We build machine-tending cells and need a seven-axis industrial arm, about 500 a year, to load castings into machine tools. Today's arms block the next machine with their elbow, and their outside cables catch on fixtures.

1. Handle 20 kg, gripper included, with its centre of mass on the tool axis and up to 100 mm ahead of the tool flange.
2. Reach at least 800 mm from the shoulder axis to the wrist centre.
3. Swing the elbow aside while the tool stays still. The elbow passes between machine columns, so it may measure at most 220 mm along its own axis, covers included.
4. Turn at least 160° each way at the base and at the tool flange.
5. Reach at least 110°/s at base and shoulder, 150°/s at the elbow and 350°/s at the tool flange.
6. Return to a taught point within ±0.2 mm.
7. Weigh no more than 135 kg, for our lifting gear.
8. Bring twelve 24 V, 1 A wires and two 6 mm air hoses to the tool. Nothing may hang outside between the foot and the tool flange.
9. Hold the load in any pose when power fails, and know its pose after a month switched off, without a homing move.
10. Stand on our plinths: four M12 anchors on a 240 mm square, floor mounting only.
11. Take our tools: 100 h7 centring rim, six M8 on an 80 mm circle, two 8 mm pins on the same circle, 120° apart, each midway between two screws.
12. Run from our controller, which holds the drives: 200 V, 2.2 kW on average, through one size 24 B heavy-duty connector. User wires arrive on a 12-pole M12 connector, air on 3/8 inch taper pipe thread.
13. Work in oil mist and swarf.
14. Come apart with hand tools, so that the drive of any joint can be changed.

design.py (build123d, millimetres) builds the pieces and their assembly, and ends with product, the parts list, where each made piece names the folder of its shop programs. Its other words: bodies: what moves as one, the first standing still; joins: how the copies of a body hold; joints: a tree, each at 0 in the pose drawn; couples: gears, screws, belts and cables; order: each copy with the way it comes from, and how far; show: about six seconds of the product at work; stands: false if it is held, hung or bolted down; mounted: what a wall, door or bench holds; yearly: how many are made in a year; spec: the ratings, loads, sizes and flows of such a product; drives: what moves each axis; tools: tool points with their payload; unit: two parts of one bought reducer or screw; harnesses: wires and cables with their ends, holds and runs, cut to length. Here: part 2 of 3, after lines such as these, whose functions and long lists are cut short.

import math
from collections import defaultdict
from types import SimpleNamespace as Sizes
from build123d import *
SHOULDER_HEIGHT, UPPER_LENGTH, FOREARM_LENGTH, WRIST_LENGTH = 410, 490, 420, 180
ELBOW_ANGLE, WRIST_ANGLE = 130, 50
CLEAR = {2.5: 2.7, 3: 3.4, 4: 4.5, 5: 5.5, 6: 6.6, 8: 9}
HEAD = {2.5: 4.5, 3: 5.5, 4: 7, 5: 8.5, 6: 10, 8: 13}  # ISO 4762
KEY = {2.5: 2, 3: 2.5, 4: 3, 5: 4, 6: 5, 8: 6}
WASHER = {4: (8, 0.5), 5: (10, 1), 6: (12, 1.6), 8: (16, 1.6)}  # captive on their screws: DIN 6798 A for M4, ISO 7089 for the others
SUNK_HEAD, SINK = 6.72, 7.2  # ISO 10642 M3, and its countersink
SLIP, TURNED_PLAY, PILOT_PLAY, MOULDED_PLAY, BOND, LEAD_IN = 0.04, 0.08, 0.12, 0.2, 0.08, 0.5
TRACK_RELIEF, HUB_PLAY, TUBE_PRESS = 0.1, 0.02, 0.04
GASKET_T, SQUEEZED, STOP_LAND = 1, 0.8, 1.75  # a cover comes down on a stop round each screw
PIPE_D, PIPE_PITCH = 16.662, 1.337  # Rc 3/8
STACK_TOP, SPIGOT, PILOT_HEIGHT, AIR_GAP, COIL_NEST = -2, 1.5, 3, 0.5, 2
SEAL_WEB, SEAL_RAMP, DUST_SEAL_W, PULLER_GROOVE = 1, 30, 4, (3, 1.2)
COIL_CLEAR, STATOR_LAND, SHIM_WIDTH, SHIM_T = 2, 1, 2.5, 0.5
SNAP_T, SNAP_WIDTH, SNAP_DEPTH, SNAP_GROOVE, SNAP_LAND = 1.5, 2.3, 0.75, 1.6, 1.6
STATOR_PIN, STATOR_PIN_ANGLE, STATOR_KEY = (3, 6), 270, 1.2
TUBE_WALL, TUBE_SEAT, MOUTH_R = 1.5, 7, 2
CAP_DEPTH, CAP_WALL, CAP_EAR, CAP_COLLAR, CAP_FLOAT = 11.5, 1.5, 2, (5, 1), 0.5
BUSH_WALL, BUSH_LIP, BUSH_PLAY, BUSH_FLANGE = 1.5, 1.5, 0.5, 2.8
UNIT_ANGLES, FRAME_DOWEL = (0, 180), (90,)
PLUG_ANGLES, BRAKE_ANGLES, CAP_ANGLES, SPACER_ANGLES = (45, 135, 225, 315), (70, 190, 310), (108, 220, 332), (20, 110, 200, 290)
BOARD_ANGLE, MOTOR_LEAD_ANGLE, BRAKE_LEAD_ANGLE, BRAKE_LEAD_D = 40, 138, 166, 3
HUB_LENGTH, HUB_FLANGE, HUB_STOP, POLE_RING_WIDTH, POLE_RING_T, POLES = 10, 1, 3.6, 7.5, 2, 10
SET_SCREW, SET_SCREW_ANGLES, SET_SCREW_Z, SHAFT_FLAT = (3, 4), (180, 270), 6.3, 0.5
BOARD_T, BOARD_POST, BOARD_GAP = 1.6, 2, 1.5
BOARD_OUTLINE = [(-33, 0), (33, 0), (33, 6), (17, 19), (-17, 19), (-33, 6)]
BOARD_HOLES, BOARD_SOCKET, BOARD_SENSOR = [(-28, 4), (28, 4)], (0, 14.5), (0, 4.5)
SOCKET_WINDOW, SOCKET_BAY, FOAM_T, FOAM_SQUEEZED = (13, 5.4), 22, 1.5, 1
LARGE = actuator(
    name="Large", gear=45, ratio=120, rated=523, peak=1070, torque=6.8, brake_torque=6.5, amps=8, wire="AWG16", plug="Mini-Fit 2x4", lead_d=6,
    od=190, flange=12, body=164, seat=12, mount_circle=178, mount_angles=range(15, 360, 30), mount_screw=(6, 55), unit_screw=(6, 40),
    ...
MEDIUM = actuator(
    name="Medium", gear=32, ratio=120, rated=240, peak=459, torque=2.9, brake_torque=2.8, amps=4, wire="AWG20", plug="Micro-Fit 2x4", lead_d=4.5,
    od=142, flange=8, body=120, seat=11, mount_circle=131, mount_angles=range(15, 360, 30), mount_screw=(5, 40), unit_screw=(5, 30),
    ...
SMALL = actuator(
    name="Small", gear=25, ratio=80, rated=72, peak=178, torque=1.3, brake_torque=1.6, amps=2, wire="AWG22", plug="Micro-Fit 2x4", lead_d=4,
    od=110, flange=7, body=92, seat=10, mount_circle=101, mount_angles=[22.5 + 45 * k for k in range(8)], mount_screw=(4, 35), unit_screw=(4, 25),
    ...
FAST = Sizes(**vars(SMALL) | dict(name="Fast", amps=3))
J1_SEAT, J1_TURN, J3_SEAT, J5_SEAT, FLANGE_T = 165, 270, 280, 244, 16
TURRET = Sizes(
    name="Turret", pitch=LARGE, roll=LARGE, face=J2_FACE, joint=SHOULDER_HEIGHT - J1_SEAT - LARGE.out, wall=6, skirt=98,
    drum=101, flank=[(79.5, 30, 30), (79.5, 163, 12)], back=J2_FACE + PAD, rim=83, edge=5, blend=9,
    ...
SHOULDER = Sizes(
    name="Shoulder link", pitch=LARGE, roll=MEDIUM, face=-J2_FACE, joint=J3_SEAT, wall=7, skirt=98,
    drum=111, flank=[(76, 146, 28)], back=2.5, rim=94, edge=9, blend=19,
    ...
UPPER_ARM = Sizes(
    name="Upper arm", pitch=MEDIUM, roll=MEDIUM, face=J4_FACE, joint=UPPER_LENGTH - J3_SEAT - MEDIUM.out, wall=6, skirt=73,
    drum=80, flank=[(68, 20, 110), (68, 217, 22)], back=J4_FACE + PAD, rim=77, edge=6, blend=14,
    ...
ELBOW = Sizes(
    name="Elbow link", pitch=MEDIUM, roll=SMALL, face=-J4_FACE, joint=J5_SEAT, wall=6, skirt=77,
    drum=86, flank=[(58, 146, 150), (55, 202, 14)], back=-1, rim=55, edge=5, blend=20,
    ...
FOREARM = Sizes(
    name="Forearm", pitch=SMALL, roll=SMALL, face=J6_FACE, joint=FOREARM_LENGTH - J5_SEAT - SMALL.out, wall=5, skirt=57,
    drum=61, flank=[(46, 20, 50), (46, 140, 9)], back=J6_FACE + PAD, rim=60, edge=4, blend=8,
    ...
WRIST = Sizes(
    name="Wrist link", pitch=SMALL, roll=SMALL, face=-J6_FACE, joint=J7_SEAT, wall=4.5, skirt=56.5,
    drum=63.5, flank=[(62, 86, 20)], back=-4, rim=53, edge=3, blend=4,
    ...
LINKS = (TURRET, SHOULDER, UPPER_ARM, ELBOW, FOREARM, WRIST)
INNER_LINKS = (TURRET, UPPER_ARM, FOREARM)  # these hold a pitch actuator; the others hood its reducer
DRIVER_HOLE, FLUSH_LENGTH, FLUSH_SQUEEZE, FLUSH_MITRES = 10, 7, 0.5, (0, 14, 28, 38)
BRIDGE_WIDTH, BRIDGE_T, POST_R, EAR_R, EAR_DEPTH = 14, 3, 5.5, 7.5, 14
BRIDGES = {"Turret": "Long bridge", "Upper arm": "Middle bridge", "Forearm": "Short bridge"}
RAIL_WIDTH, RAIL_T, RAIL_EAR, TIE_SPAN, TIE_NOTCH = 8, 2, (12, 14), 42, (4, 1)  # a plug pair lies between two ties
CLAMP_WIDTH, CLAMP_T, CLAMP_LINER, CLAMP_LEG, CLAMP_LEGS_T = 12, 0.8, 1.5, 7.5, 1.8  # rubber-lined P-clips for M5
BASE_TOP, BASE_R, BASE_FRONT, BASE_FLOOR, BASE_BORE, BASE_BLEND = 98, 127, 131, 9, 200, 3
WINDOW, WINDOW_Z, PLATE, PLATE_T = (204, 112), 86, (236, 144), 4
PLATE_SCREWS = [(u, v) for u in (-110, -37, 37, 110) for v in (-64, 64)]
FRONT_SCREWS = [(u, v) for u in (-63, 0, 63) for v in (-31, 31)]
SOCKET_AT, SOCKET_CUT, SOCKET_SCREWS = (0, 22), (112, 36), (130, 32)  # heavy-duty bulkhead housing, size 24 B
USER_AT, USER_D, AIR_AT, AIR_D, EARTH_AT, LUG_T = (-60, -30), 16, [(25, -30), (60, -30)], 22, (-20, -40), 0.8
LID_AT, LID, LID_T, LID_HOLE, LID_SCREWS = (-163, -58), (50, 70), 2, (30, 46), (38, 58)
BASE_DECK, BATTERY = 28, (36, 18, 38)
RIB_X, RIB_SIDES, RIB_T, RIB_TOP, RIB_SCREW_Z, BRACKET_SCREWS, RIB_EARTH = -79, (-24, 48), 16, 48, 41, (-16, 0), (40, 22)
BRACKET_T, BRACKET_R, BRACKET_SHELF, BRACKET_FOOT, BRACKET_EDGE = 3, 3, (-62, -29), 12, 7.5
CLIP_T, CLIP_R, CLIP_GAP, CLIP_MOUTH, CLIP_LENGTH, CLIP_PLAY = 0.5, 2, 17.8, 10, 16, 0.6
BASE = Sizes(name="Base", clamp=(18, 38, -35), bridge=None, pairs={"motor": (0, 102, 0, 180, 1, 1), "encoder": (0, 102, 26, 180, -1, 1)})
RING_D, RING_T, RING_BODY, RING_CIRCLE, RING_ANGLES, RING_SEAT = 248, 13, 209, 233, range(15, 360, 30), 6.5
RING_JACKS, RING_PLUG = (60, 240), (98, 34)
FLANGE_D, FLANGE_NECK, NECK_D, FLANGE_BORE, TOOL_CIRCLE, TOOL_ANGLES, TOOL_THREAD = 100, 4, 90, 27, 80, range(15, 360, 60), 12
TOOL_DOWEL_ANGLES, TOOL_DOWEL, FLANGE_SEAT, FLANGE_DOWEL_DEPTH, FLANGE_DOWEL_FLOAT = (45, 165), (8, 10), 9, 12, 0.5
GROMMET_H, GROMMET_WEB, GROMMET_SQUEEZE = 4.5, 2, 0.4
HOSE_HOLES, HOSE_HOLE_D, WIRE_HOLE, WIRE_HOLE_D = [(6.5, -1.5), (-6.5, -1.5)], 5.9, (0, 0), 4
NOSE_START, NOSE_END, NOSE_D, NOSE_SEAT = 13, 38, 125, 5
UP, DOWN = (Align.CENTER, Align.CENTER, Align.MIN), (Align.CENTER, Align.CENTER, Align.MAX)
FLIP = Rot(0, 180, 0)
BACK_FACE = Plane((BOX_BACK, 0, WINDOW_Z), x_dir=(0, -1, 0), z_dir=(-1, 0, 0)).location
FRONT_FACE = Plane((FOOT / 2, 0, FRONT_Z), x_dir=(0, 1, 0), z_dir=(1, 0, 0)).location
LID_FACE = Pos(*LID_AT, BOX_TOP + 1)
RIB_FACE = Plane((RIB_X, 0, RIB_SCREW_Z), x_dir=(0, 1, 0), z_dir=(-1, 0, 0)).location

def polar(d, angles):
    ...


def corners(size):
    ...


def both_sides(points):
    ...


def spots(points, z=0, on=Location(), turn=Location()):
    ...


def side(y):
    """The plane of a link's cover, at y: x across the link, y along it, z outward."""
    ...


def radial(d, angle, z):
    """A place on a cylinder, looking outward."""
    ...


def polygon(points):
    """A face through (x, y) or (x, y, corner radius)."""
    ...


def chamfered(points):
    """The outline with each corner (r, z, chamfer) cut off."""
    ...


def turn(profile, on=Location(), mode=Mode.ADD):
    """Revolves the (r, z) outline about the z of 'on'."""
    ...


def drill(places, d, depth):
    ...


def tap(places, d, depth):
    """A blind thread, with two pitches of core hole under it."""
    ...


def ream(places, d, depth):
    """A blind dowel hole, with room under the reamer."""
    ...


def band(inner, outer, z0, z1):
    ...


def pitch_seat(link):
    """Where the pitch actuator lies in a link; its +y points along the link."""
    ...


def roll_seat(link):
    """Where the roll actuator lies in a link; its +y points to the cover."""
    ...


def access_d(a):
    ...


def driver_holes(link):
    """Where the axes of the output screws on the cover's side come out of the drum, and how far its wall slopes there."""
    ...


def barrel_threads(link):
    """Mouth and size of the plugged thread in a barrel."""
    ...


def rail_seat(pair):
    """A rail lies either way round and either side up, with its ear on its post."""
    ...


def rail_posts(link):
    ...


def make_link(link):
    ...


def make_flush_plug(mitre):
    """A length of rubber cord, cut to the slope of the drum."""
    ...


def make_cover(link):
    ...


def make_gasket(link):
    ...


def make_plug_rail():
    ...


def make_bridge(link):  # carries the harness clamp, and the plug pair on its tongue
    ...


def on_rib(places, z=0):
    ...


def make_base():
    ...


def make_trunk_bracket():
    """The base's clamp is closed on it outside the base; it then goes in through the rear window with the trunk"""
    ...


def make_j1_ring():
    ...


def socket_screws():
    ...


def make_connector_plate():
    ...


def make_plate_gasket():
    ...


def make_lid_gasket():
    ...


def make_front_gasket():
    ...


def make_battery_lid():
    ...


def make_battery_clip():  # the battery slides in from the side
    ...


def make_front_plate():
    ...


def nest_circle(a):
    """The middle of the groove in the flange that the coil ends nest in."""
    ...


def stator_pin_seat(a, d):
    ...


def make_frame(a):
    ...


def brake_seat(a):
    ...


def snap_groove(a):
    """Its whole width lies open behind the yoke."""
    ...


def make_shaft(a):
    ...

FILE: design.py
def yoke_profile(a, stock=0):
    """Its nose stops on the shaft's shoulder, and backs the rear bearing's inner ring."""
    seat, bore = (a.rotor_bore - BOND) / 2, a.yoke_seat / 2 - stock
    return chamfered([(bore, a.yoke_end, 0.3), (a.drive_d / 2, a.yoke_end, LEAD_IN), (a.drive_d / 2, a.stack_end), (seat, a.stack_end, LEAD_IN),
                      (seat, STACK_TOP), (a.rotor_bore / 2 + 2, STACK_TOP), (a.rotor_bore / 2 + 2, 0, 0.3), (a.journal / 2 + 1.7, 0),
                      (a.journal / 2 + 1.7, a.floor), (bore, a.floor, 0.3)])


def puller_groove(a):
    width, depth = PULLER_GROOVE
    return a.drive_d - 2 * depth, a.drive_d, a.stack_end - 0.5 - width, a.stack_end - 0.5


def make_yoke(a):
    with BuildPart() as yoke:
        turn(yoke_profile(a))
        turn(band(*puller_groove(a)), mode=Mode.SUBTRACT)
        with Locations((0, 0, a.brake_top)):
            with PolarLocations(a.drive_flats / 2, 2):  # these drive the brake disc
                Box(10, a.drive_d, 20, align=(Align.MIN, Align.CENTER, Align.MAX), mode=Mode.SUBTRACT)
    return yoke.part


def encoder_hub_profile(a):
    """Its inner lip stops on the shaft's end, which sets the pole ring 1.5 from the sensor, clear of the taller chips beside it."""
    seat, recess, lip = a.hub_seat / 2, a.hub_seat / 2 + 0.5, a.bore / 2
    return chamfered([(recess, 0, 0.3), (a.hub_d / 2 + 3, 0, 0.3), (a.hub_d / 2 + 3, HUB_FLANGE), (a.hub_d / 2, HUB_FLANGE), (a.hub_d / 2, HUB_LENGTH, 0.3),
                      (seat, HUB_LENGTH, 0.3), (seat, HUB_STOP), (lip, HUB_STOP), (lip, HUB_STOP - 1), (recess, HUB_STOP - 1)])


def set_screw_seats(d):
    return [radial(d, angle, SET_SCREW_Z) for angle in SET_SCREW_ANGLES]


def make_encoder_hub(a):
    with BuildPart() as hub:
        turn(encoder_hub_profile(a))
        drill(set_screw_seats(a.hub_d), 3, 6)
    return hub.part


def seal_pocket(a):
    """The underside that an output cover and the tool flange share: tube seat, seal seat and spigot."""
    spigot = (a.cover_spigot - TURNED_PLAY) / 2
    return [(a.tube_bore / 2, a.tube_end), (a.tube_spigot / 2, a.tube_end), (a.tube_spigot / 2, a.seal_floor, 0.3), (a.seal_d / 2, a.seal_floor),
            (a.seal_d / 2, a.face - SPIGOT, 0.3), (spigot, a.face - SPIGOT, 0.3), (spigot, a.face)]


def output_cover_profile(a):
    """The neck holds the guard tube; the harness slides on its rounded mouth."""
    pilot, top, neck, mouth = (a.pilot - TURNED_PLAY) / 2, a.out + PILOT_HEIGHT, a.tube / 2 + 3, a.tube_end + MOUTH_R + 0.5
    corners = chamfered([*seal_pocket(a), (a.spline / 2, a.face, 0.3), (a.spline / 2, a.out, 0.5), (pilot, a.out), (pilot, top, LEAD_IN), (neck, top)])
    return [*corners, (neck, mouth, MOUTH_R), (a.tube_bore / 2, mouth, MOUTH_R)]


def make_output_cover(a):
    with BuildPart() as cover:
        turn(output_cover_profile(a))
        drill(spots(polar(a.out_circle, a.out_angles), a.out), CLEAR[a.out_screw[0]], a.cover)
        drill(spots(polar(a.out_circle, a.out_dowel), a.out), CLEAR[a.dowel[0]], a.cover)  # the dowel passes freely from the reducer to the link
        with Locations(*spots(polar(a.out_circle, a.cover_angles), a.out)):
            CounterSinkHole(CLEAR[3] / 2, SINK / 2, counter_sink_angle=90)
    return cover.part


def guard_tube_profile(a):
    """Pressed into the output cover up to its end; the other end turns in the encoder cap's bush."""
    bore, spigot, shoulder = a.tube_bore / 2, (a.tube_spigot + TUBE_PRESS) / 2, a.seal_floor - 1
    return chamfered([(bore, a.tube_start, 0.3), (a.tube / 2, a.tube_start, LEAD_IN), (a.tube / 2, shoulder), (spigot, shoulder), (spigot, a.tube_end, 0.3), (bore, a.tube_end, 0.2)])


def make_tube_bush(a):
    """Bears the guard tube's rear end, and lies caught between it and the encoder cap; the harness slides on its rounded lip."""
    bore, seat, lip = (a.tube + MOULDED_PLAY) / 2, (a.tube - BOND) / 2 + BUSH_WALL, a.tube_bore / 2 - 0.1
    with BuildPart() as bush:
        turn([(bore + LEAD_IN, -BUSH_FLANGE), (seat + 1.2, -BUSH_FLANGE), (seat + 1.25, 0), (seat, 0), (seat, BUSH_PLAY + BUSH_LIP, 0.5),
              (lip, BUSH_PLAY + BUSH_LIP, 1.4), (lip, BUSH_PLAY), (bore, BUSH_PLAY), (bore, LEAD_IN - BUSH_FLANGE)])
    return bush.part


def make_guard_tube(a):
    with BuildPart() as tube:
        turn(guard_tube_profile(a))
    return tube.part


def board_seat(a):
    return Rot(0, 0, BOARD_ANGLE - 90) * Pos(0, a.hub_d / 2 + BOARD_GAP, a.brake_end - BOARD_POST) * FLIP


def lead_seat(a, angle):
    """Where a unit's leads come out of their sleeve."""
    return Rot(0, 0, angle - 90) * Pos(0, a.lead_r, a.brake_end - 5) * FLIP


def cap_seat(a):
    return Pos(0, 0, a.brake_end) * FLIP


def cap_screws(a):
    return [(-x, y) for x, y in polar(a.brake_circle, CAP_ANGLES)]


def cap_bays(a):
    """Angle, inner radius, width and floor of the bays that leave the screws, the leads and the board's socket outside the encoder's room."""
    ears = [(angle, a.brake_circle / 2 - 3.25, 6.5, CAP_EAR) for angle in CAP_ANGLES]
    leads = [(angle, a.lead_r - d / 2 - 1.5, d + 4, 0) for angle, d in ((MOTOR_LEAD_ANGLE, a.lead_d), (BRAKE_LEAD_ANGLE, BRAKE_LEAD_D))]
    socket = a.hub_d / 2 + BOARD_GAP + BOARD_SOCKET[1] - SOCKET_WINDOW[1] / 2 - 0.5
    return [*ears, *leads, (BOARD_ANGLE, socket, SOCKET_BAY, BOARD_POST + BOARD_T + FOAM_SQUEEZED + CAP_EAR)]


def cap_body(a, wall=0):
    """The encoder cap's outer body, or with 'wall' the room in it."""
    radius, depth = a.body / 2 - 0.5 - wall, CAP_DEPTH - wall
    with BuildPart(mode=Mode.PRIVATE) as body:
        Cone(radius, radius - 0.03 * depth, depth, align=UP)
        fillet(body.edges().sort_by(Axis.Z)[-1], 2.2 - wall)
        for angle, inner, width, floor in cap_bays(a):
            with BuildSketch(Plane(Rot(0, 0, 180 - angle) * Pos(inner - wall, 0, max(floor - CAP_EAR, 0) if wall else floor))):
                RectangleRounded(60, width + 2 * wall, 3 + wall, align=(Align.MIN, Align.CENTER))
            extrude(amount=CAP_DEPTH + 1, taper=-1.5, mode=Mode.SUBTRACT)
        if not wall:
            with Locations(*cap_screws(a)):  # collars centre the cap on the brake
                Cylinder(CAP_COLLAR[0] / 2, CAP_COLLAR[1], align=DOWN)
    return body.part


def cap_openings(a):
    """Holes for the bush and the screws, and the window for the board's socket."""
    with BuildPart(mode=Mode.PRIVATE) as openings:
        with BuildSketch(Plane(cap_seat(a).inverse() * board_seat(a) * Pos(*BOARD_SOCKET))):
            RectangleRounded(*SOCKET_WINDOW, 0.5)
        extrude(amount=CAP_DEPTH)
        Cylinder(a.tube / 2 + BUSH_WALL, CAP_DEPTH, align=UP)
        with Locations(*cap_screws(a)):
            Cylinder(CLEAR[3] / 2, 2 * CAP_EAR)
    return openings.part


def make_encoder_cap(a):
    with BuildPart() as cap:
        add(cap_body(a))
        add(cap_body(a, CAP_WALL), mode=Mode.SUBTRACT)
        add(cap_openings(a), mode=Mode.SUBTRACT)
    return cap.part


def make_socket_gasket():
    """Closes the gap between the board and the cap, round the socket."""
    with BuildPart() as gasket:
        with BuildSketch():
            RectangleRounded(SOCKET_WINDOW[0] + 6, SOCKET_WINDOW[1] + 3.6, 2)
            RectangleRounded(*SOCKET_WINDOW, 0.5, mode=Mode.SUBTRACT)
        extrude(amount=FOAM_T)
    return gasket.part


def make_encoder_board():
    with BuildPart() as board:
        extrude(polygon(BOARD_OUTLINE), BOARD_T, dir=(0, 0, 1))
        drill(spots(BOARD_HOLES, BOARD_T), CLEAR[2.5], BOARD_T)
    return board.part


# ================================================================ tool end
def tool_flange_profile(stock=0):
    a = SMALL
    neck, top, pilot = a.face + FLANGE_NECK, a.face + FLANGE_T, (FLANGE_D - 0.02) / 2 + stock
    return chamfered([*seal_pocket(a), (NECK_D / 2, a.face, 0.3), (NECK_D / 2, neck), (pilot, neck, 0.5), (pilot, top, 1),
                      (FLANGE_BORE / 2, top, LEAD_IN), (FLANGE_BORE / 2, top - GROMMET_H), (a.tube_bore / 2, top - GROMMET_H)])


def flange_slot():
    """The ends of the radial slot for the reducer's dowel, which clocks the flange while the spigot centres it"""
    return [at for sign in (-1, 1) for at in polar(SMALL.out_circle + 2 * sign * FLANGE_DOWEL_FLOAT, SMALL.out_dowel)]


def make_tool_flange():
    a = SMALL
    with BuildPart() as flange:
        turn(tool_flange_profile())
        screws = spots(polar(a.out_circle, a.out_angles), a.face + FLANGE_T)
        drill(screws, HEAD[5] + 1, FLANGE_T - FLANGE_SEAT)
        drill(screws, CLEAR[5], FLANGE_T)
        tap(spots(polar(TOOL_CIRCLE, TOOL_ANGLES), a.face + FLANGE_T), 8, TOOL_THREAD)
        ream(spots(polar(TOOL_CIRCLE, TOOL_DOWEL_ANGLES), a.face + FLANGE_T), *TOOL_DOWEL)
        with BuildSketch(Plane.XY.offset(a.face)):
            SlotCenterPoint(*polar(a.out_circle, a.out_dowel), flange_slot()[0], a.dowel[0])
        extrude(amount=FLANGE_DOWEL_DEPTH, mode=Mode.SUBTRACT)
    return flange.part


def make_tool_grommet():
    """Closes the flange's opening and keeps the tool leads off the guard tube. It grips the wires' sleeve; the hoses turn in its greased lips"""
    rim, web = (FLANGE_BORE + GROMMET_SQUEEZE) / 2, GROMMET_H - GROMMET_WEB
    with BuildPart() as grommet:
        turn(chamfered([(rim - 2.5, 0), (rim, 0, LEAD_IN), (rim, GROMMET_H), (0, GROMMET_H), (0, web), (rim - 3, web)]))
        for at in spots(HOSE_HOLES, web):
            turn([(0, 0), (HOSE_HOLE_D / 2 + 1, 0), (HOSE_HOLE_D / 2, GROMMET_WEB / 2), (HOSE_HOLE_D / 2, GROMMET_WEB), (0, GROMMET_WEB)], at, Mode.SUBTRACT)
        drill(spots([WIRE_HOLE], GROMMET_H), WIRE_HOLE_D, GROMMET_WEB)
    return grommet.part


def nose_ring_profile():
    a = SMALL
    return chamfered([(a.od / 2 + 0.05, NOSE_START, LEAD_IN), (NOSE_D / 2, NOSE_START, 0.5), (NOSE_D / 2, NOSE_END - 13), (NOSE_D / 2 - 3, NOSE_END - 10),
                      (NOSE_D / 2 - 3, NOSE_END, 3), (NECK_D / 2 + 0.5, NOSE_END, 0.3), (NECK_D / 2 + 0.5, a.face - 1),
                      (a.spline / 2 + 0.5, a.face - 1), (a.spline / 2 + 0.5, a.flange + a.ring), (a.od / 2 + 0.05, a.flange + a.ring)])


def make_nose_ring():
    a = SMALL
    with BuildPart() as ring:
        turn(nose_ring_profile())
        screws, depth = spots(polar(a.mount_circle, a.mount_angles), NOSE_END), NOSE_END - a.flange - a.ring
        drill(screws, HEAD[4] + 1, depth - NOSE_SEAT)
        drill(screws, CLEAR[4], depth)
        drill(spots(polar(a.mount_circle, UNIT_ANGLES), NOSE_END), HEAD[4] + 1, depth)
    return ring.part


# ================================================================ bought units
def rollers(a, play):
    """The crossed rollers' square track between the two rings of the output bearing."""
    r, z, half = a.spline / 2 + play, a.flange + a.ring / 2 + 2, a.ring / 6
    return [(r, z - half), (r + half, z), (r, z + half)]


def make_flexspline(a):
    cup, brim, ring = a.flex / 2, a.flange + 3, a.flange + a.ring
    with BuildPart() as hat:
        turn(chamfered([(cup - 0.8, a.flange + 2), (a.frame_spigot / 2, a.flange + 2), (a.frame_spigot / 2, a.flange, LEAD_IN), (a.od / 2, a.flange, 0.5), (a.od / 2, ring, 0.5),
                        (a.spline / 2 + 0.1, ring), *rollers(a, 0.1)[::-1], (a.spline / 2 + 0.1, brim), (cup, brim), (cup, a.face - 2.5), (cup - 0.8, a.face - 2.5)]))
        turn(band(a.o_ring - 0.4, a.o_ring + 2.4, a.flange, a.flange + 0.8), mode=Mode.SUBTRACT)
        drill(spots(polar(a.mount_circle, [*a.mount_angles, *UNIT_ANGLES]), ring), CLEAR[a.mount_screw[0]], a.ring)
    return hat.part


def spline_threads(a):
    return [(polar(a.out_circle, a.out_angles), a.out_screw[0], a.out_screw[1] - a.web - a.cover + 2), (polar(a.out_circle, a.cover_angles), 3, 12)]


def make_circular_spline(a):
    bore, under = a.flex / 2 + 0.2, a.flange + 3.5
    with BuildPart() as spline:
        turn(chamfered([(bore + 2, under), (a.spline / 2, under), *rollers(a, 0), (a.spline / 2, a.face, 0.3), (a.cover_spigot / 2, a.face, 0.3),
                        (a.cover_spigot / 2, a.face - 2), (bore, a.face - 2), (bore, a.collar_top), (bore + 2, a.collar_top - 2)]))
        turn(band(a.output_o_ring - 0.4, a.output_o_ring + 2.4, a.face - 0.8, a.face), mode=Mode.SUBTRACT)
        for points, d, depth in spline_threads(a):
            drill(spots(points, a.face), d, depth)
        drill(spots(polar(a.out_circle, a.out_dowel), a.face), a.dowel[0], 6)
    return spline.part


def plug_top(a):
    return a.collar_top + a.plug_screw[1] - a.collar


def make_wave_generator(a):
    rim, cup = a.flex / 2 - 1, a.plug_circle / 2 + a.plug_screw[0] + 1
    with BuildPart() as plug:
        turn(chamfered([(a.journal / 2 + 0.01, a.collar_top, LEAD_IN), (rim, a.collar_top, 0.5), (rim, a.face - 2.5, 0.5), (cup, a.face - 2.5), (cup, plug_top(a)), (a.journal / 2 + 0.01, plug_top(a))]))
        drill(spots(polar(a.plug_circle, PLUG_ANGLES), plug_top(a)), CLEAR[a.plug_screw[0]], a.plug_screw[1])
    return plug.part


def make_stator(a):
    bore, rim, inner, outer = a.gap_d / 2, (a.stator - BOND) / 2, a.gap_d / 2 + 1, (nest_circle(a) + a.nest) / 2 - COIL_CLEAR
    front, rear = STACK_TOP + a.coil, a.stack_end - a.coil
    with BuildPart() as stator:
        turn(chamfered([(bore, a.stack_end), (inner, a.stack_end), (inner, rear, 1), (outer, rear, 1), (outer, a.stack_end), (rim, a.stack_end), (rim, STACK_TOP, 0.3),
                        (outer, STACK_TOP), (outer, front, 1), (inner, front, 1), (inner, STACK_TOP), (bore, STACK_TOP)]))
        with Locations((0, 0, a.stack_end)):
            with PolarLocations(bore, 12):  # slot mouths
                Box(1.6, 2, a.stack, align=UP, mode=Mode.SUBTRACT)
        with Locations(Rot(0, 0, STATOR_PIN_ANGLE) * Pos(a.stator / 2, 0, a.stack_end)):  # keyway for the frame's pin
            Box(2 * STATOR_KEY + 0.6, STATOR_PIN[0] + 0.1, a.stack, align=UP, mode=Mode.SUBTRACT)
        with Locations(lead_seat(a, MOTOR_LEAD_ANGLE)):  # the leads' sleeve
            Cylinder(a.lead_d / 2, rear - a.brake_end + 7, align=DOWN)
    return stator.part


def make_magnet_ring(a):
    with BuildPart() as rotor:
        turn(chamfered([*band(a.rotor_bore, a.gap_d - 2 * AIR_GAP, a.stack_end, STACK_TOP)[:3], (a.rotor_bore / 2, STACK_TOP, LEAD_IN)]))
        with Locations((0, 0, a.stack_end)):
            with PolarLocations(a.gap_d / 2 - AIR_GAP, POLES):  # between the poles
                Box(4, 1, a.stack, align=UP, mode=Mode.SUBTRACT)
    return rotor.part


def brake_disc_d(a):
    return 2 * a.lead_r - a.lead_d - 7


def brake_coil(a):
    return band(a.drive_d + 7, brake_disc_d(a) - 1, a.brake_end + 3.5, a.core_top)


def brake_threads(a):
    return [(spots(polar(a.brake_circle, CAP_ANGLES), a.brake_end, turn=FLIP), 3, 7), (spots(BOARD_HOLES, on=board_seat(a)), 2.5, 5.3)]


def make_brake_body(a):
    """Field core, armature and side plate, on their four spacers."""
    bore = a.brake_bore
    with BuildPart() as brake:
        turn(chamfered([(bore / 2, a.brake_end, LEAD_IN), (a.body / 2 - 0.5, a.brake_end), (a.body / 2 - 0.5, a.frame_end), ((a.stator - TURNED_PLAY) / 2, a.frame_end),
                        ((a.stator - TURNED_PLAY) / 2, a.core_top, 0.3), (bore / 2, a.core_top)]))
        turn(band(bore - 3, bore, a.dust_seat, a.dust_seat + SEAL_WEB))
        turn(brake_coil(a), mode=Mode.SUBTRACT)
        with Locations(*spots(polar(a.stator - 9, SPACER_ANGLES), a.brake_top)):
            Cylinder(2.5, a.brake_top - a.core_top, align=DOWN)
        for top in (a.brake_top, a.brake_top - 2 * a.plate - 0.3):
            turn(band(bore, a.stator - 2, top - a.plate, top))
        with Locations(lead_seat(a, MOTOR_LEAD_ANGLE) * Pos(0, 10, 0)):
            Box(a.lead_d + 1.5, a.lead_d + 21.5, 50, align=DOWN, mode=Mode.SUBTRACT)
        with Locations(lead_seat(a, BRAKE_LEAD_ANGLE)):  # the leads' sleeve
            Cylinder(BRAKE_LEAD_D / 2, 5, align=DOWN)
        with BuildSketch(Plane.XY.offset(a.brake_end)):  # radial slots centre the cap by its collars, however it shrinks or grows
            for rim, end in zip(polar(a.body, CAP_ANGLES), polar(a.brake_circle - 2 * CAP_FLOAT, CAP_ANGLES)):
                SlotCenterPoint(rim, end, CAP_COLLAR[0] + 0.1)
        extrude(amount=CAP_COLLAR[1] + 0.2, mode=Mode.SUBTRACT)
        with Locations(*spots(BOARD_HOLES, on=board_seat(a))):
            Cylinder(2.5, BOARD_POST, align=DOWN)
        screws, d = spots(polar(a.brake_circle, BRAKE_ANGLES), a.brake_end, turn=FLIP), a.brake_screw[0]
        drill(screws, HEAD[d] + 0.4, brake_seat(a) - a.brake_end)
        drill(screws, CLEAR[d], a.frame_end - a.brake_end)
        for places, d, depth in brake_threads(a):
            drill(places, d, depth)
    return brake.part


def make_ring(profile):
    with BuildPart() as ring:
        turn(profile)
    return ring.part


def make_brake_coil(a):
    return make_ring(brake_coil(a))


def make_brake_disc(a):
    with BuildPart() as disc:
        with BuildSketch(Plane.XY.offset(a.brake_top - a.plate - 0.15)):
            Circle(brake_disc_d(a) / 2)
            with BuildSketch(mode=Mode.SUBTRACT):
                Circle(a.drive_d / 2 + 0.05)
                Rectangle(a.drive_flats + 0.1, 2 * a.drive_d, mode=Mode.INTERSECT)
        extrude(amount=-a.plate)
    return disc.part


def make_pole_ring(a):
    """Has the rotor's poles, so that the sensor under its rim reads the motor's electrical angle, in a field of 45 to 65 mT."""
    return make_ring(band(a.hub_d + BOND, a.hub_d + 2 * POLE_RING_WIDTH, HUB_FLANGE, HUB_FLANGE + POLE_RING_T))


def ball_track(a, play):
    """The groove in a bearing's inner ring; balls and cage are drawn as part of the outer ring"""
    r, z, half = a.journal / 2 + 2 + play, a.bearing_w / 2, a.bearing_w / 6
    return [(r, z - half), (r - 0.8, z), (r, z + half)]


def make_bearing_inner(a):
    bore, land = a.journal / 2, a.journal / 2 + 2
    return make_ring(chamfered([(bore, 0, 0.4), (land, 0), *ball_track(a, 0), (land, a.bearing_w), (bore, a.bearing_w, 0.4)]))


def make_bearing_outer(a):
    rim, land, balls, w = a.bearing_d / 2, a.bearing_d / 2 - 2, a.journal / 2 + 2.03, a.bearing_w
    return make_ring(chamfered([(balls, 0.6), (land, 0.6), (land, 0), (rim, 0, 0.4), (rim, w, 0.4), (land, w), (land, w - 0.6), (balls, w - 0.6), *ball_track(a, 0.03)[::-1]]))


def make_shim(a):
    return make_ring(band(a.bearing_d - 2 * SHIM_WIDTH, a.bearing_d - 0.4, 0, SHIM_T))


def make_snap_ring(a):
    floor, _, low, _ = snap_groove(a)
    with BuildPart() as ring:
        turn(band(floor, floor + 2 * SNAP_WIDTH, low, low + SNAP_T))
        with Locations((floor / 2, 0, low)):
            Box(4 * SNAP_WIDTH, 3, SNAP_T, align=UP, mode=Mode.SUBTRACT)
    return ring.part


def make_lip_seal(shaft, bore, w):
    lip, rim = shaft / 2, bore / 2
    return make_ring([(lip + 0.8, 0), (rim, 0), (rim, w), (rim - 1, w), (rim - 1, 1), (lip + 1.5, 1), (lip + 1.3, 0.85 * w), (lip, 0.7 * w), (lip, 0.55 * w)])


def make_o_ring(bore):
    with BuildPart() as ring:
        Torus(bore / 2 + 0.5, 0.5)
    return ring.part


def make_blanking_plug(a):
    """Two ribs seal in the cored hole; pliers take it out by its stem."""
    body, rib = access_d(a) / 2 - 0.5, access_d(a) / 2 + 0.6
    return make_ring([(0, 0), (1.5, 0), (1.5, 3), (body - 2, 3), (body - 2, 0), (body, 0), (rib, 1.5), (body, 3.5), (rib, 5), (body, 7), (0, 7)])


def hexagon(flats, z, depth, mode=Mode.ADD):
    with BuildSketch(Plane.XY.offset(z), mode=Mode.PRIVATE) as shape:
        RegularPolygon(flats / 2, 6, major_radius=False)
    extrude(shape.sketch, depth, mode=mode)

def make_screw(d, length):
    with BuildPart() as screw:
        turn(chamfered([(0, -length), (d / 2, -length, 0.1 * d), (d / 2, 0), (HEAD[d] / 2, 0), (HEAD[d] / 2, d, 0.1 * d), (0, d)]))
        hexagon(KEY[d], d, -0.55 * d, Mode.SUBTRACT)
    return screw.part


def make_washer_screw(d, length):
    across, thick = WASHER[d]
    with BuildPart() as screw:
        Cylinder(across / 2, thick, align=UP)
        with Locations((0, 0, thick)):
            add(make_screw(d, length))
    return screw.part


def make_sunk_screw():
    with BuildPart() as screw:
        turn([(0, -16), (1.5, -16), (1.5, 1.5 - SUNK_HEAD / 2), (SUNK_HEAD / 2, 0), (0, 0)])
        hexagon(2, 0, -1.3, Mode.SUBTRACT)
    return screw.part


def make_set_screw(d, length):
    with BuildPart() as screw:
        turn(chamfered([(0, -length), (d / 2, -length, 0.2 + 0.05 * d), (d / 2, 0), (0, 0)]))
        hexagon(d / 2, 0, -0.39 * length, Mode.SUBTRACT)
    return screw.part


def make_clamp_band(d):
    """A P-clip's steel band: the harness runs along y, and the screw stands on the origin."""
    loop, bend, centre = d / 2 + CLAMP_LINER + CLAMP_T / 2, 1.5 + CLAMP_T / 2, -d / 2 - CLAMP_LEG
    low, high = CLAMP_T / 2, CLAMP_LEGS_T - CLAMP_T / 2
    fall = math.degrees(math.asin((loop + low - high - bend) / (loop + bend)))
    knee = centre + (loop + bend) * math.cos(math.radians(fall))
    with BuildPart() as steel:
        with BuildLine(Plane.XZ) as path:
            Line((CLAMP_WIDTH / 2, low), (centre, low))
            CenterArc((centre, loop + low), loop, -90, -270 - fall)
            CenterArc((knee, high + bend), bend, 180 - fall, 90 + fall)
            Line((knee, high), (CLAMP_WIDTH / 2, high))
        with BuildSketch(Plane((CLAMP_WIDTH / 2, 0, low), x_dir=(0, 1, 0), z_dir=(-1, 0, 0))):
            Rectangle(CLAMP_WIDTH, CLAMP_T)
        sweep(path=path.line)
        drill([Pos(0, 0, CLAMP_LEGS_T)], 5.3, CLAMP_LEGS_T)
        fillet(steel.edges().filter_by(Axis.Z).group_by(Axis.X)[-1], 0.4 * CLAMP_WIDTH)
    return steel.part


def clamp_eye(d):
    return Pos(-d / 2 - CLAMP_LEG, 0, d / 2 + CLAMP_LINER + CLAMP_T)


def make_clamp_liner(d):
    eye = clamp_eye(d).position
    with BuildPart() as liner:
        with BuildSketch(Plane.YZ.offset(eye.X)):  # a channel that grips the band's edges
            with Locations((0, CLAMP_LINER / 2)):
                Rectangle(CLAMP_WIDTH + 2.4, CLAMP_LINER + 2 * CLAMP_T)
            with Locations((0, CLAMP_T / 2)):
                Rectangle(CLAMP_WIDTH + 0.1, CLAMP_T + 0.1, mode=Mode.SUBTRACT)
            Rectangle(CLAMP_WIDTH - 4, 2 * CLAMP_T, mode=Mode.SUBTRACT)
        revolve(axis=Axis(eye, (0, 1, 0)), revolution_arc=290)
        split(bisect_by=Plane.XY)
    return liner.part


def make_dowel(d, length):
    return make_ring(chamfered([(0, 0), (d / 2, 0, 0.4), (d / 2, length, 0.4), (0, length)]))


def make_main_socket():
    with BuildPart() as socket:
        for size, z0, z1 in (((140, 44), 0, 4), ((120, 43), 4, 17), ((110, 34), -14, 0)):
            with BuildSketch(Plane.XY.offset(z0)):
                RectangleRounded(*size, 4)
            extrude(amount=z1 - z0)
        with Locations((0, 0, 17)):
            with GridLocations(17, 1, 6, 1):  # contact modules
                Box(14.6, 34, 10, align=DOWN, mode=Mode.SUBTRACT)
        with Locations((-45, 0, 11), (45, 0, 11)):  # latch pins
            Cylinder(3, 53, rotation=(90, 0, 0))
        drill(spots(corners(SOCKET_SCREWS), 4), CLEAR[4], 4)
    return socket.part


def make_user_socket():
    with BuildPart() as socket:
        turn([(0, -10), (USER_D / 2, -10), (USER_D / 2, 0), (7.5, 0), (7.5, 14), (6, 14), (6, 6), (0, 6)])
        hexagon(19, 0, 3.5)
    return socket.part


def make_air_inlet():
    with BuildPart() as union:
        turn([(0, -20), (6.5, -20), (6.5, -11), (AIR_D / 2, -11), (AIR_D / 2, 0), (0, 0)])
        hexagon(24, 0, 12)
        drill([Pos(0, 0, 12)], PIPE_D, 10)
        drill([Pos(0, 0, 2)], 4, 22)
    return union.part


def make_lock_nut(d, flats):
    with BuildPart() as nut:
        hexagon(flats, 0, 3)
        Hole(d / 2)
    return nut.part


def make_battery():
    with BuildPart() as pack:
        with BuildSketch():
            SlotOverall(*BATTERY[:2], rotation=90)
        extrude(amount=-BATTERY[2])
        fillet(pack.edges().filter_by(Plane.XY), CLIP_R + 0.3)
        with Locations((0, 0, -BATTERY[2])):
            Box(6, 17, 5, align=UP, mode=Mode.SUBTRACT)
    return pack.part


# ================================================================ where everything lies
AT_SHOULDER = Pos(0, 0, SHOULDER_HEIGHT)
AT_ELBOW = AT_SHOULDER * Pos(0, 0, UPPER_LENGTH)
AT_WRIST = AT_ELBOW * Rot(0, ELBOW_ANGLE, 0) * Pos(0, 0, FOREARM_LENGTH)
TURRET.at, SHOULDER.at = AT_SHOULDER * FLIP, AT_SHOULDER * Rot(0, 0, 180)
UPPER_ARM.at, ELBOW.at = AT_ELBOW * Rot(180, 0, 0), AT_ELBOW * Rot(0, ELBOW_ANGLE, 0)
FOREARM.at, WRIST.at = AT_WRIST * FLIP, AT_WRIST * Rot(0, WRIST_ANGLE, 0) * Rot(0, 0, 180)
AT_RING = Pos(0, 0, BASE_TOP)
AT_PLATE, AT_LID = BACK_FACE * Pos(0, 0, SQUEEZED), LID_FACE * Pos(0, 0, SQUEEZED)
AT_PANEL, AT_BATTERY = AT_PLATE * Pos(0, 0, PLATE_T), AT_LID * Pos(0, 0, -CLIP_T - CLIP_PLAY)


def pitch_axis(name, inner, outer, **given):
    return Sizes(name=name, size=inner.pitch, on=inner.name, moves=outer.name, link=outer, seat=inner.at * pitch_seat(inner), output=outer.at * pitch_seat(outer), **given)


def roll_axis(name, inner, outer, **given):
    return Sizes(name=name, size=inner.roll, on=inner.name, moves=outer.name, link=outer, seat=inner.at * roll_seat(inner), output=outer.at * roll_seat(outer), **given)


AXES = [
    Sizes(name="J1", size=LARGE, on="Base", moves="Turret", link=TURRET, seat=Pos(0, 0, J1_SEAT) * Rot(0, 0, J1_TURN), output=TURRET.at * roll_seat(TURRET), travel=180, pose=0, speed=130),
    pitch_axis("J2", TURRET, SHOULDER, travel=110, pose=0, speed=130),
    roll_axis("J3", SHOULDER, UPPER_ARM, travel=170, pose=0, speed=170),
    pitch_axis("J4", UPPER_ARM, ELBOW, travel=130, pose=ELBOW_ANGLE, speed=170),
    roll_axis("J5", ELBOW, FOREARM, travel=180, pose=0, speed=200),
    pitch_axis("J6", FOREARM, WRIST, travel=110, pose=-WRIST_ANGLE, speed=200),
    Sizes(name="J7", size=SMALL, on="Wrist link", moves="Tool flange", link=None, seat=WRIST.at * roll_seat(WRIST), output=WRIST.at * roll_seat(WRIST) * Rot(0, 0, -TOOL_DOWEL_ANGLES[0]),
          travel=180, pose=0, speed=400),
]
PLACES, BODIES, JOINS, ORDER, SCREWS = defaultdict(list), defaultdict(list), [], [], {}


def point(on, x=0, y=0, z=0):
    return [round(v, 3) for v in (on * Pos(x, y, z)).position]


def way(on, x=0, y=0, z=1):
    return [round(v, 6) for v in (on * Pos(x, y, z)).position - on.position]


def place(piece, body, *places):
    """Adds copies of a piece to a body, and gives their names."""
    names = [f"{piece}-{len(PLACES[piece]) + k + 1}" for k in range(len(places))]
    PLACES[piece] += places
    BODIES[body] += names
    return names


def screws(size, body, places, kind="Screw"):
    name = "{} M{}x{}".format(kind, *size)
    SCREWS[name] = size
    return place(name, body, *places)


def step(names, on, travel):
    """These come in along the z of 'on', from its far side if the travel is negative."""
    return {"put": names, "from": way(on, z=math.copysign(1, travel)), "travel": abs(travel)}


def group(name, first, *steps):
    ORDER.append({"group": name, "steps": [{"put": first}, *steps]})
    return ["@" + name]


def join(first, second, how):
    JOINS.extend([a, b, how] for a in first for b in second)


def winding(axis):
    return axis.size if axis.link else FAST


def build_actuator(axis):
    """Places one actuator's pieces and lists how it is built on the bench."""
    a, seat, output, fixed, rotor = axis.size, axis.seat, axis.output, axis.on, axis.name + " rotor"

    def part(piece, body, *places):
        return place(f"{a.name} {piece}", body, *places or [seat])

    at_front, at_rear, at_hub, at_board = seat * Pos(0, 0, a.bearing_seat), seat * Pos(0, 0, a.floor), seat * Pos(0, 0, a.hub_end), seat * board_seat(a)
    at_pin = seat * stator_pin_seat(a, a.stator - 2 * STATOR_KEY)
    frame, brake, coil = part("frame", fixed), part("brake body", fixed), part("brake coil", fixed)
    stator, magnets = place(winding(axis).name + " stator", fixed, seat), place(winding(axis).name + " magnet ring", rotor, seat)
    shaft, yoke, snap_ring, disc, wave = (part(piece, rotor) for piece in ("shaft", "yoke", "snap ring", "brake disc", "wave generator"))
    hub, poles = part("encoder hub", rotor, at_hub), part("pole ring", rotor, at_hub)
    front_outer, front_inner = part("front bearing outer", fixed, at_front), part("front bearing inner", rotor, at_front)
    rear_outer, rear_inner = part("rear bearing outer", fixed, at_rear), part("rear bearing inner", rotor, at_rear)
    seal, dust_seal = part("oil seal", fixed, seat * Pos(0, 0, a.seal_seat)), part("dust seal", fixed, seat * Pos(0, 0, a.dust_seat - DUST_SEAL_W))
    flexspline, spline, tube = part("flexspline", fixed), part("circular spline", axis.moves, output), part("guard tube", axis.moves, output)
    cover = part("output cover", axis.moves, output) if axis.link else place("Tool flange", axis.moves, output)
    cover_seal = part("oil seal", axis.moves, output * Pos(0, 0, a.face - SPIGOT + a.seal_w) * FLIP)
    cap, bush = part("encoder cap", fixed, seat * cap_seat(a)), part("tube bush", fixed, seat * Pos(0, 0, a.bush_seat) * FLIP)
    dowel = part("dowel", axis.moves, *spots(polar(a.out_circle, a.out_dowel), a.face - 5, output))
    board, gasket = place("Encoder board", fixed, at_board), place("Socket gasket", fixed, at_board * Pos(*BOARD_SOCKET, BOARD_T))
    pin = place("Stator pin", fixed, at_pin)
    # The lip seals are sold oversize and drawn as they sit
    for first, second, how in ((frame, seal + pin, "press"), (frame, stator + front_outer, "glue"), (shaft, front_inner + rear_inner + yoke, "press"), (yoke, magnets, "glue"),
                               (brake, dust_seal, "press"), (shaft, snap_ring, "snap"), (hub, poles, "glue"), (board, gasket, "glue"), (cap, bush, "glue"),
                               (cover, cover_seal + tube, "press"), (spline, dowel, "press")):
        join(second, first, how)
    shaft_unit = group(axis.name + " shaft", shaft, step(front_outer + front_inner, seat, -110))
    rotor_unit = group(axis.name + " magnets", yoke, step(magnets, seat, -60))
    code_unit = group(axis.name + " code wheel", hub, step(poles, seat, 20))
    cap_unit = group(axis.name + " cap", cap, step(bush, seat, 20))
    axis.closure = group(axis.name + " closure", cover, step(cover_seal, seat, -20), step(tube, seat, -30))
    steps = [
        step(seal, seat, 40), step(pin, at_pin, 30), step(stator, seat, -70), step(shaft_unit, seat, 120),
        step(part("shim", fixed, at_rear * Pos(0, 0, a.bearing_w)), seat, -90), step(rear_outer + rear_inner, seat, -90),
        step(rotor_unit, seat, -90), step(snap_ring, seat, -40), step(brake + coil + disc, seat, -60),
        step(screws(a.brake_screw, fixed, spots(polar(a.brake_circle, BRAKE_ANGLES), brake_seat(a), seat, FLIP)), seat, -40), step(dust_seal, seat, -30),
        step(board, seat, -30), step(screws((2.5, 6), fixed, spots(BOARD_HOLES, BOARD_T, at_board)), seat, -30), step(code_unit, seat, -30),
        *[step(place("Set screw", rotor, at_hub * at * Pos(0, 0, SET_SCREW[1])), at_hub * at, 80) for at in set_screw_seats(a.hub_seat - 2 * SHAFT_FLAT)],
        step(gasket, seat, -30), step(cap_unit, seat, -30), step(screws((3, 8), fixed, spots(cap_screws(a), CAP_EAR, seat * cap_seat(a))), seat, -30),
        step(part("O-ring", fixed, seat * Pos(0, 0, a.flange + 0.4)), seat, 70), step(flexspline + spline + wave, seat, 70),
        step(screws(a.unit_screw, fixed, spots(polar(a.mount_circle, UNIT_ANGLES), a.flange + a.ring, seat)), seat, 70),
        step(screws(a.plug_screw, rotor, spots(polar(a.plug_circle, PLUG_ANGLES), plug_top(a), seat)), seat, 50),
        step(part("output O-ring", axis.moves, output * Pos(0, 0, a.face - 0.4)), seat, 20), step(dowel, seat, 20)]
    if axis.link:
        sunk = place("Sunk screw", axis.moves, *spots(polar(a.out_circle, a.cover_angles), a.out - (SINK - SUNK_HEAD) / 2, output))
        steps += [step(axis.closure, seat, 160), step(sunk, seat, 30)]
    axis.stator, axis.magnets, axis.brake, axis.board, axis.cap, axis.wave, axis.spline = stator + magnets + brake + board + cap + wave + spline
    return group(axis.name + " actuator", frame, *steps)


def deck(link):
    """The plane of a link's posts: x across it, y along it."""
    return Pos(0, 0, BASE_DECK) * Rot(0, 0, -90) if link is BASE else link.at * side(link.deck)


def clamp_seat(link):
    return deck(link) * Pos(*link.clamp[1:], BRIDGE_T if link.bridge else 0) * Rot(0, 0, 180 if link is BASE else 0)


def earth_seats(link):
    """The face under each earth lug, with x the way its wire leaves."""
    if link is BASE:
        return [at * Rot(0, 0, -90) for at in on_rib(RIB_EARTH)]
    return [deck(link) * Pos(u, v) * Rot(0, 0, heading) for u, v, heading in link.earth]


def fit_carriers(link):
    """The bridge or the rails that the harness will be fastened to."""
    on = deck(link)
    if link.bridge:
        link.carriers, heads = place(BRIDGES[link.name], link.name, on * Pos(0, link.bridge[1])), spots(both_sides([link.bridge]), BRIDGE_T, on)
    else:
        link.carriers = place("Plug rail", link.name, *[on * rail_seat(pair) for pair in link.pairs.values()])
        heads = [on * Pos(u, v, w + RAIL_T) for u, v, w in rail_posts(link)]
    for carrier, (u, *_) in zip(link.carriers, link.pairs.values()):
        endways = {"put": [carrier], "path": [way(on, -0.7 * u, 0, 4), way(on, 0, 200, 0)]}  # through the front window, or the empty barrel
        ORDER.append(endways if link in (BASE, SHOULDER) else step([carrier], on, 150))
    ORDER.append(step(screws((4, 10), link.name, heads), on, 150))


def clamp_trunk(link, axis=None):
    """With the trunk laid and the joint before it at mid travel, the clamp goes round it and is screwed shut; then each earth lug gets a screw of its own."""
    on = deck(link)
    link.clip = [name for part in ("band", "liner") for name in place(f"Clamp {part} {link.clamp[0]}", link.name, clamp_seat(link))]
    link.closed = screws((5, 10), link.name, [clamp_seat(link) * Pos(0, 0, CLAMP_LEGS_T)])
    steps = [step(link.clip, on, 150), step(link.closed, on, 150)]
    if axis:
        ORDER.extend(one | {"pose": {axis.name: -axis.pose}} for one in steps)
    else:
        link.closed = group("trunk anchor", place("Trunk bracket", "Base", Location()), *steps)
        ORDER.extend([{"put": link.closed, "path": [[-60, 0, 0], [0, 0, 20], [-140, 0, 0]]},
                      step(screws((5, 10), "Base", on_rib(BRACKET_SCREWS, BRACKET_T)), RIB_FACE, 150)])
    link.earth_screws = screws((4, 8), link.name, [at * Pos(0, 0, LUG_T) for at in earth_seats(link)], "Earth screw")
    ORDER.append(step(link.earth_screws, earth_seats(link)[0], 150))


def fit_axis(axis):
    """The actuator goes into its link, and the next link onto its output."""
    a, seat, output, link = axis.size, axis.seat, axis.output, axis.link
    dowel = place(f"{a.name} frame dowel", axis.on, *spots(polar(a.mount_circle, FRAME_DOWEL), -6, seat))
    join(dowel, ["J1 ring-1" if axis.on == "Base" else axis.on + "-1"], "press")
    ORDER.append(step(dowel, seat, 30))
    axis.dowel = dowel[0]
    ORDER.append(step(build_actuator(axis), seat, 200))
    holes = polar(a.mount_circle, a.mount_angles)
    if not link:
        ORDER.extend([step(place("Nose ring", axis.on, seat), seat, 50), step(screws((4, 40), axis.on, spots(holes, a.flange + a.ring + NOSE_SEAT, seat)), seat, 60),
                      step(axis.closure, seat, 110), step(screws((5, 16), axis.moves, spots(polar(a.out_circle, a.out_angles), a.face + FLANGE_SEAT, output)), seat, 40)])
        grommet = place("Tool grommet", axis.moves, seat * Pos(0, 0, a.face + FLANGE_T - GROMMET_H))
        join(grommet, ["Tool flange-1"], "press")
        ORDER.append(step(grommet, seat, 20))
        return
    ORDER.extend([step(screws(a.mount_screw, axis.on, spots(holes, a.flange + a.ring, seat)), seat, 130), step(place(link.name, link.name, link.at), seat, 220)])
    heads = polar(a.out_circle, a.out_angles)
    inside = [p for p in heads if link in INNER_LINKS and p[1] > link.face]
    ORDER.append(step(screws(a.out_screw, link.name, spots([p for p in heads if p not in inside], a.out + a.web, output), "Washer screw"), seat, 320))
    for x, y in sorted(inside, key=lambda p: p[1]):  # these are laid in through the cover's opening, the deepest first, and driven through the drum's holes
        ORDER.append({"put": screws(a.out_screw, link.name, spots([(x, y)], a.out + a.web, output), "Washer screw"),
                      "path": [way(output, z=a.out_screw[1] + 2), way(output, -x / 2, 1, 0), way(output, 0, 120, 0)]})
    if inside:
        plugs = place(f"{a.name} blanking plug", link.name, *spots([p for p in heads if p not in inside], link.plug, link.at))
        join(plugs, [link.name + "-1"], "press")
        ORDER.append(step(plugs, seat, 320))
        flush = []
        for x, y, z, slope in driver_holes(link):
            mitre = min(FLUSH_MITRES, key=lambda angle: abs(angle - abs(slope)))
            flush += place(f"Flush plug {mitre}", link.name, link.at * Pos(x, y, z) * FLIP * Rot(0, 0, 180 if x > 0 else 0))
        join(flush, [link.name + "-1"], "press")
        ORDER.append(step(flush, seat, 30))
    for at, d in barrel_threads(link):
        ORDER.append(step(place(f"Screw plug M{d}", link.name, link.at * at * Pos(0, 0, -1)), link.at * at, 30))
    fit_carriers(link)


def fit_base():
    base = place("Base", "Base", Location())
    dowel = place("Large frame dowel", "Base", *spots(polar(RING_CIRCLE, FRAME_DOWEL), -6, AT_RING))
    join(dowel, base, "press")
    ORDER.extend([{"put": base}, step(dowel, AT_RING, 90)])
    fit_carriers(BASE)
    ORDER.extend([step(place("J1 ring", "Base", AT_RING), AT_RING, 90), step(screws((6, 16), "Base", spots(polar(RING_CIRCLE, RING_ANGLES), RING_SEAT, AT_RING)), AT_RING, 100)])
    at_plug = AT_RING * radial(RING_BODY - 1, *RING_PLUG)
    ORDER.append(step(place("Ring plug", "Base", at_plug), at_plug, 30))


def close_base():
    plate, inside = place("Connector plate", "Base", AT_PLATE), AT_PLATE * Pos(0, 0, -3)
    panel = group("connector panel", plate,
                  step(place("Main socket", "Base", AT_PANEL * Pos(*SOCKET_AT)), AT_PANEL, 30), step(screws((4, 8), "Base", spots(socket_screws(), 4, AT_PANEL)), AT_PANEL, 40),
                  step(place("User socket", "Base", AT_PANEL * Pos(*USER_AT)), AT_PANEL, 40), step(place("Socket nut", "Base", inside * Pos(*USER_AT)), AT_PANEL, -30),
                  step(place("Air inlet", "Base", *spots(AIR_AT, on=AT_PANEL)), AT_PANEL, 50), step(place("Inlet nut", "Base", *spots(AIR_AT, on=inside)), AT_PANEL, -30),
                  step(screws((4, 8), "Base", spots([EARTH_AT], -LUG_T, AT_PLATE, FLIP), "Earth screw"), AT_PANEL, -30))
    ORDER.extend([step(place("Plate gasket", "Base", BACK_FACE), AT_PANEL, 20), step(panel, AT_PANEL, 40),
                  step(screws((4, 12), "Base", spots(PLATE_SCREWS, on=AT_PANEL)), AT_PANEL, 40)])
    lid, clip, battery = place("Battery lid", "Base", AT_LID), place("Battery clip", "Base", AT_LID * FLIP), place("Battery", "Base", AT_BATTERY)
    join(clip, lid, "weld")
    join(battery, clip, "clamp")
    pack = group("battery on its lid", lid, step(clip, AT_LID, -20), step(battery, AT_LID * Rot(90, 0, 0), 60))
    ORDER.extend([step(place("Lid gasket", "Base", LID_FACE), AT_LID, 20), step(pack, AT_LID, 70),
                  step(screws((4, 10), "Base", spots(corners(LID_SCREWS), LID_T, AT_LID)), AT_LID, 30)])
    ORDER.extend([step(place("Front gasket", "Base", FRONT_FACE), FRONT_FACE, 20), step(place("Front plate", "Base", FRONT_FACE * Pos(0, 0, SQUEEZED)), FRONT_FACE, 20),
                  step(screws((4, 10), "Base", spots(FRONT_SCREWS, SQUEEZED + LID_T, FRONT_FACE)), FRONT_FACE, 30)])


def close_link(link):
    rim = link.at * side(link.rim)
    ORDER.extend([step(place(link.name + " gasket", link.name, rim), rim, 50), step(place(link.name + " cover", link.name, rim * Pos(0, 0, SQUEEZED)), rim, 50),
                  step(screws(link.screw, link.name, spots(both_sides(link.screws), SQUEEZED + link.screw[0], rim)), rim, 60)])


def lay_out():
    fit_base()
    for axis in AXES:
        fit_axis(axis)
    clamp_trunk(BASE)
    for axis in AXES[:-1]:
        clamp_trunk(axis.link, axis)
    close_base()
    for link in LINKS:
        close_link(link)


def copies(name, piece):
    return [at * piece for at in PLACES[name]]


def screw_copies(d, length):
    return copies(f"Screw M{d}x{length}", make_screw(d, length))


lay_out()

if __name__ == "__main__":
    assembly = Compound(children=[
        *copies("Base", make_base()),  # Base
        *copies("J1 ring", make_j1_ring()),  # J1 ring
        *copies("Turret", make_link(TURRET)),  # Turret
        *copies("Turret cover", make_cover(TURRET)),  # Turret cover
        *copies("Turret gasket", make_gasket(TURRET)),  # Turret gasket
        *copies("Shoulder link", make_link(SHOULDER)),  # Shoulder link
        *copies("Shoulder link cover", make_cover(SHOULDER)),  # Shoulder link cover
        *copies("Shoulder link gasket", make_gasket(SHOULDER)),  # Shoulder link gasket
        *copies("Upper arm", make_link(UPPER_ARM)),  # Upper arm
        *copies("Upper arm cover", make_cover(UPPER_ARM)),  # Upper arm cover
        *copies("Upper arm gasket", make_gasket(UPPER_ARM)),  # Upper arm gasket
        *copies("Elbow link", make_link(ELBOW)),  # Elbow link
        *copies("Elbow link cover", make_cover(ELBOW)),  # Elbow link cover
        *copies("Elbow link gasket", make_gasket(ELBOW)),  # Elbow link gasket
        *copies("Forearm", make_link(FOREARM)),  # Forearm
        *copies("Forearm cover", make_cover(FOREARM)),  # Forearm cover
        *copies("Forearm gasket", make_gasket(FOREARM)),  # Forearm gasket
        *copies("Wrist link", make_link(WRIST)),  # Wrist link
        *copies("Wrist link cover", make_cover(WRIST)),  # Wrist link cover
        *copies("Wrist link gasket", make_gasket(WRIST)),  # Wrist link gasket
        *copies("Connector plate", make_connector_plate()),  # Connector plate
        *copies("Battery lid", make_battery_lid()),  # Battery lid
        *copies("Battery clip", make_battery_clip()),  # Battery clip
        *copies("Front plate", make_front_plate()),  # Front plate
        *copies("Front gasket", make_front_gasket()),  # Front gasket
        *copies("Long bridge", make_bridge(TURRET)),  # Long bridge
        *copies("Middle bridge", make_bridge(UPPER_ARM)),  # Middle bridge
        *copies("Short bridge", make_bridge(FOREARM)),  # Short bridge
        *copies("Plug rail", make_plug_rail()),  # Plug rail
        *copies("Trunk bracket", make_trunk_bracket()),  # Trunk bracket
        *copies("Tool grommet", make_tool_grommet()),  # Tool grommet
        *copies("Flush plug 0", make_flush_plug(0)),  # Flush plug 0
        *copies("Flush plug 14", make_flush_plug(14)),  # Flush plug 14
        *copies("Flush plug 28", make_flush_plug(28)),  # Flush plug 28
        *copies("Flush plug 38", make_flush_plug(38)),  # Flush plug 38
        *copies("Plate gasket", make_plate_gasket()),  # Plate gasket
        *copies("Lid gasket", make_lid_gasket()),  # Lid gasket
        *copies("Tool flange", make_tool_flange()),  # Tool flange
        *copies("Nose ring", make_nose_ring()),  # Nose ring
        *copies("Encoder board", make_encoder_board()),  # Encoder board
        *copies("Socket gasket", make_socket_gasket()),  # Socket gasket
        *copies("Large frame", make_frame(LARGE)),  # Large frame
        *copies("Large shaft", make_shaft(LARGE)),  # Large shaft
        *copies("Large yoke", make_yoke(LARGE)),  # Large yoke
        *copies("Large output cover", make_output_cover(LARGE)),  # Large output cover
        *copies("Large guard tube", make_guard_tube(LARGE)),  # Large guard tube
        *copies("Large tube bush", make_tube_bush(LARGE)),  # Large tube bush
        *copies("Large encoder hub", make_encoder_hub(LARGE)),  # Large encoder hub
        *copies("Large encoder cap", make_encoder_cap(LARGE)),  # Large encoder cap
        *copies("Large flexspline", make_flexspline(LARGE)),  # Large flexspline
        *copies("Large circular spline", make_circular_spline(LARGE)),  # Large circular spline
        *copies("Large wave generator", make_wave_generator(LARGE)),  # Large wave generator
        *copies("Large stator", make_stator(LARGE)),  # Large stator
        *copies("Large magnet ring", make_magnet_ring(LARGE)),  # Large magnet ring
        *copies("Large brake body", make_brake_body(LARGE)),  # Large brake body
        *copies("Large brake coil", make_brake_coil(LARGE)),  # Large brake coil
        *copies("Large brake disc", make_brake_disc(LARGE)),  # Large brake disc
        *copies("Large pole ring", make_pole_ring(LARGE)),  # Large pole ring
        *copies("Large front bearing outer", make_bearing_outer(LARGE)),  # Large front bearing outer
        *copies("Large front bearing inner", make_bearing_inner(LARGE)),  # Large front bearing inner
        *copies("Large rear bearing outer", make_bearing_outer(LARGE)),  # Large rear bearing outer
        *copies("Large rear bearing inner", make_bearing_inner(LARGE)),  # Large rear bearing inner
        *copies("Large shim", make_shim(LARGE)),  # Large shim
        *copies("Large snap ring", make_snap_ring(LARGE)),  # Large snap ring
        *copies("Large oil seal", make_lip_seal(LARGE.track, LARGE.seal_d, LARGE.seal_w)),  # Large oil seal
        *copies("Large dust seal", make_lip_seal(LARGE.hub_seat - HUB_PLAY, LARGE.brake_bore, DUST_SEAL_W)),  # Large dust seal
        *copies("Large blanking plug", make_blanking_plug(LARGE)),  # Large blanking plug
        *copies("Large O-ring", make_o_ring(LARGE.o_ring)),  # Large O-ring
        *copies("Large output O-ring", make_o_ring(LARGE.output_o_ring)),  # Large output O-ring
        *copies("Large dowel", make_dowel(*LARGE.dowel)),  # Large dowel
        *copies("Large frame dowel", make_dowel(LARGE.dowel[0], 12)),  # Large frame dowel
        *copies("Medium frame", make_frame(MEDIUM)),  # Medium frame
        *copies("Medium shaft", make_shaft(MEDIUM)),  # Medium shaft
        *copies("Medium yoke", make_yoke(MEDIUM)),  # Medium yoke
        *copies("Medium output cover", make_output_cover(MEDIUM)),  # Medium output cover
        *copies("Medium guard tube", make_guard_tube(MEDIUM)),  # Medium guard tube
        *copies("Medium tube bush", make_tube_bush(MEDIUM)),  # Medium tube bush
        *copies("Medium encoder hub", make_encoder_hub(MEDIUM)),  # Medium encoder hub
        *copies("Medium encoder cap", make_encoder_cap(MEDIUM)),  # Medium encoder cap
        *copies("Medium flexspline", make_flexspline(MEDIUM)),  # Medium flexspline
        *copies("Medium circular spline", make_circular_spline(MEDIUM)),  # Medium circular spline
        *copies("Medium wave generator", make_wave_generator(MEDIUM)),  # Medium wave generator
        *copies("Medium stator", make_stator(MEDIUM)),  # Medium stator
        *copies("Medium magnet ring", make_magnet_ring(MEDIUM)),  # Medium magnet ring
        *copies("Medium brake body", make_brake_body(MEDIUM)),  # Medium brake body
        *copies("Medium brake coil", make_brake_coil(MEDIUM)),  # Medium brake coil
        *copies("Medium brake disc", make_brake_disc(MEDIUM)),  # Medium brake disc
        *copies("Medium pole ring", make_pole_ring(MEDIUM)),  # Medium pole ring
        *copies("Medium front bearing outer", make_bearing_outer(MEDIUM)),  # Medium front bearing outer
        *copies("Medium front bearing inner", make_bearing_inner(MEDIUM)),  # Medium front bearing inner
        *copies("Medium rear bearing outer", make_bearing_outer(MEDIUM)),  # Medium rear bearing outer
        *copies("Medium rear bearing inner", make_bearing_inner(MEDIUM)),  # Medium rear bearing inner
        *copies("Medium shim", make_shim(MEDIUM)),  # Medium shim
        *copies("Medium snap ring", make_snap_ring(MEDIUM)),  # Medium snap ring
        *copies("Medium oil seal", make_lip_seal(MEDIUM.track, MEDIUM.seal_d, MEDIUM.seal_w)),  # Medium oil seal
        *copies("Medium dust seal", make_lip_seal(MEDIUM.hub_seat - HUB_PLAY, MEDIUM.brake_bore, DUST_SEAL_W)),  # Medium dust seal
        *copies("Medium blanking plug", make_blanking_plug(MEDIUM)),  # Medium blanking plug
        *copies("Medium O-ring", make_o_ring(MEDIUM.o_ring)),  # Medium O-ring
        *copies("Medium output O-ring", make_o_ring(MEDIUM.output_o_ring)),  # Medium output O-ring
        *copies("Medium dowel", make_dowel(*MEDIUM.dowel)),  # Medium dowel
        *copies("Medium frame dowel", make_dowel(MEDIUM.dowel[0], 12)),  # Medium frame dowel
        *copies("Small frame", make_frame(SMALL)),  # Small frame
        *copies("Small shaft", make_shaft(SMALL)),  # Small shaft
        *copies("Small yoke", make_yoke(SMALL)),  # Small yoke
        *copies("Small output cover", make_output_cover(SMALL)),  # Small output cover
        *copies("Small guard tube", make_guard_tube(SMALL)),  # Small guard tube
        *copies("Small tube bush", make_tube_bush(SMALL)),  # Small tube bush
        *copies("Small encoder hub", make_encoder_hub(SMALL)),  # Small encoder hub
        *copies("Small encoder cap", make_encoder_cap(SMALL)),  # Small encoder cap
        *copies("Small flexspline", make_flexspline(SMALL)),  # Small flexspline
        *copies("Small circular spline", make_circular_spline(SMALL)),  # Small circular spline
        *copies("Small wave generator", make_wave_generator(SMALL)),  # Small wave generator
        *copies("Small stator", make_stator(SMALL)),  # Small stator
        *copies("Small magnet ring", make_magnet_ring(SMALL)),  # Small magnet ring
        *copies("Fast stator", make_stator(SMALL)),  # Fast stator
        *copies("Fast magnet ring", make_magnet_ring(SMALL)),  # Fast magnet ring
        *copies("Small brake body", make_brake_body(SMALL)),  # Small brake body
        *copies("Small brake coil", make_brake_coil(SMALL)),  # Small brake coil
        *copies("Small brake disc", make_brake_disc(SMALL)),  # Small brake disc
        *copies("Small pole ring", make_pole_ring(SMALL)),  # Small pole ring
        *copies("Small front bearing outer", make_bearing_outer(SMALL)),  # Small front bearing outer
        *copies("Small front bearing inner", make_bearing_inner(SMALL)),  # Small front bearing inner
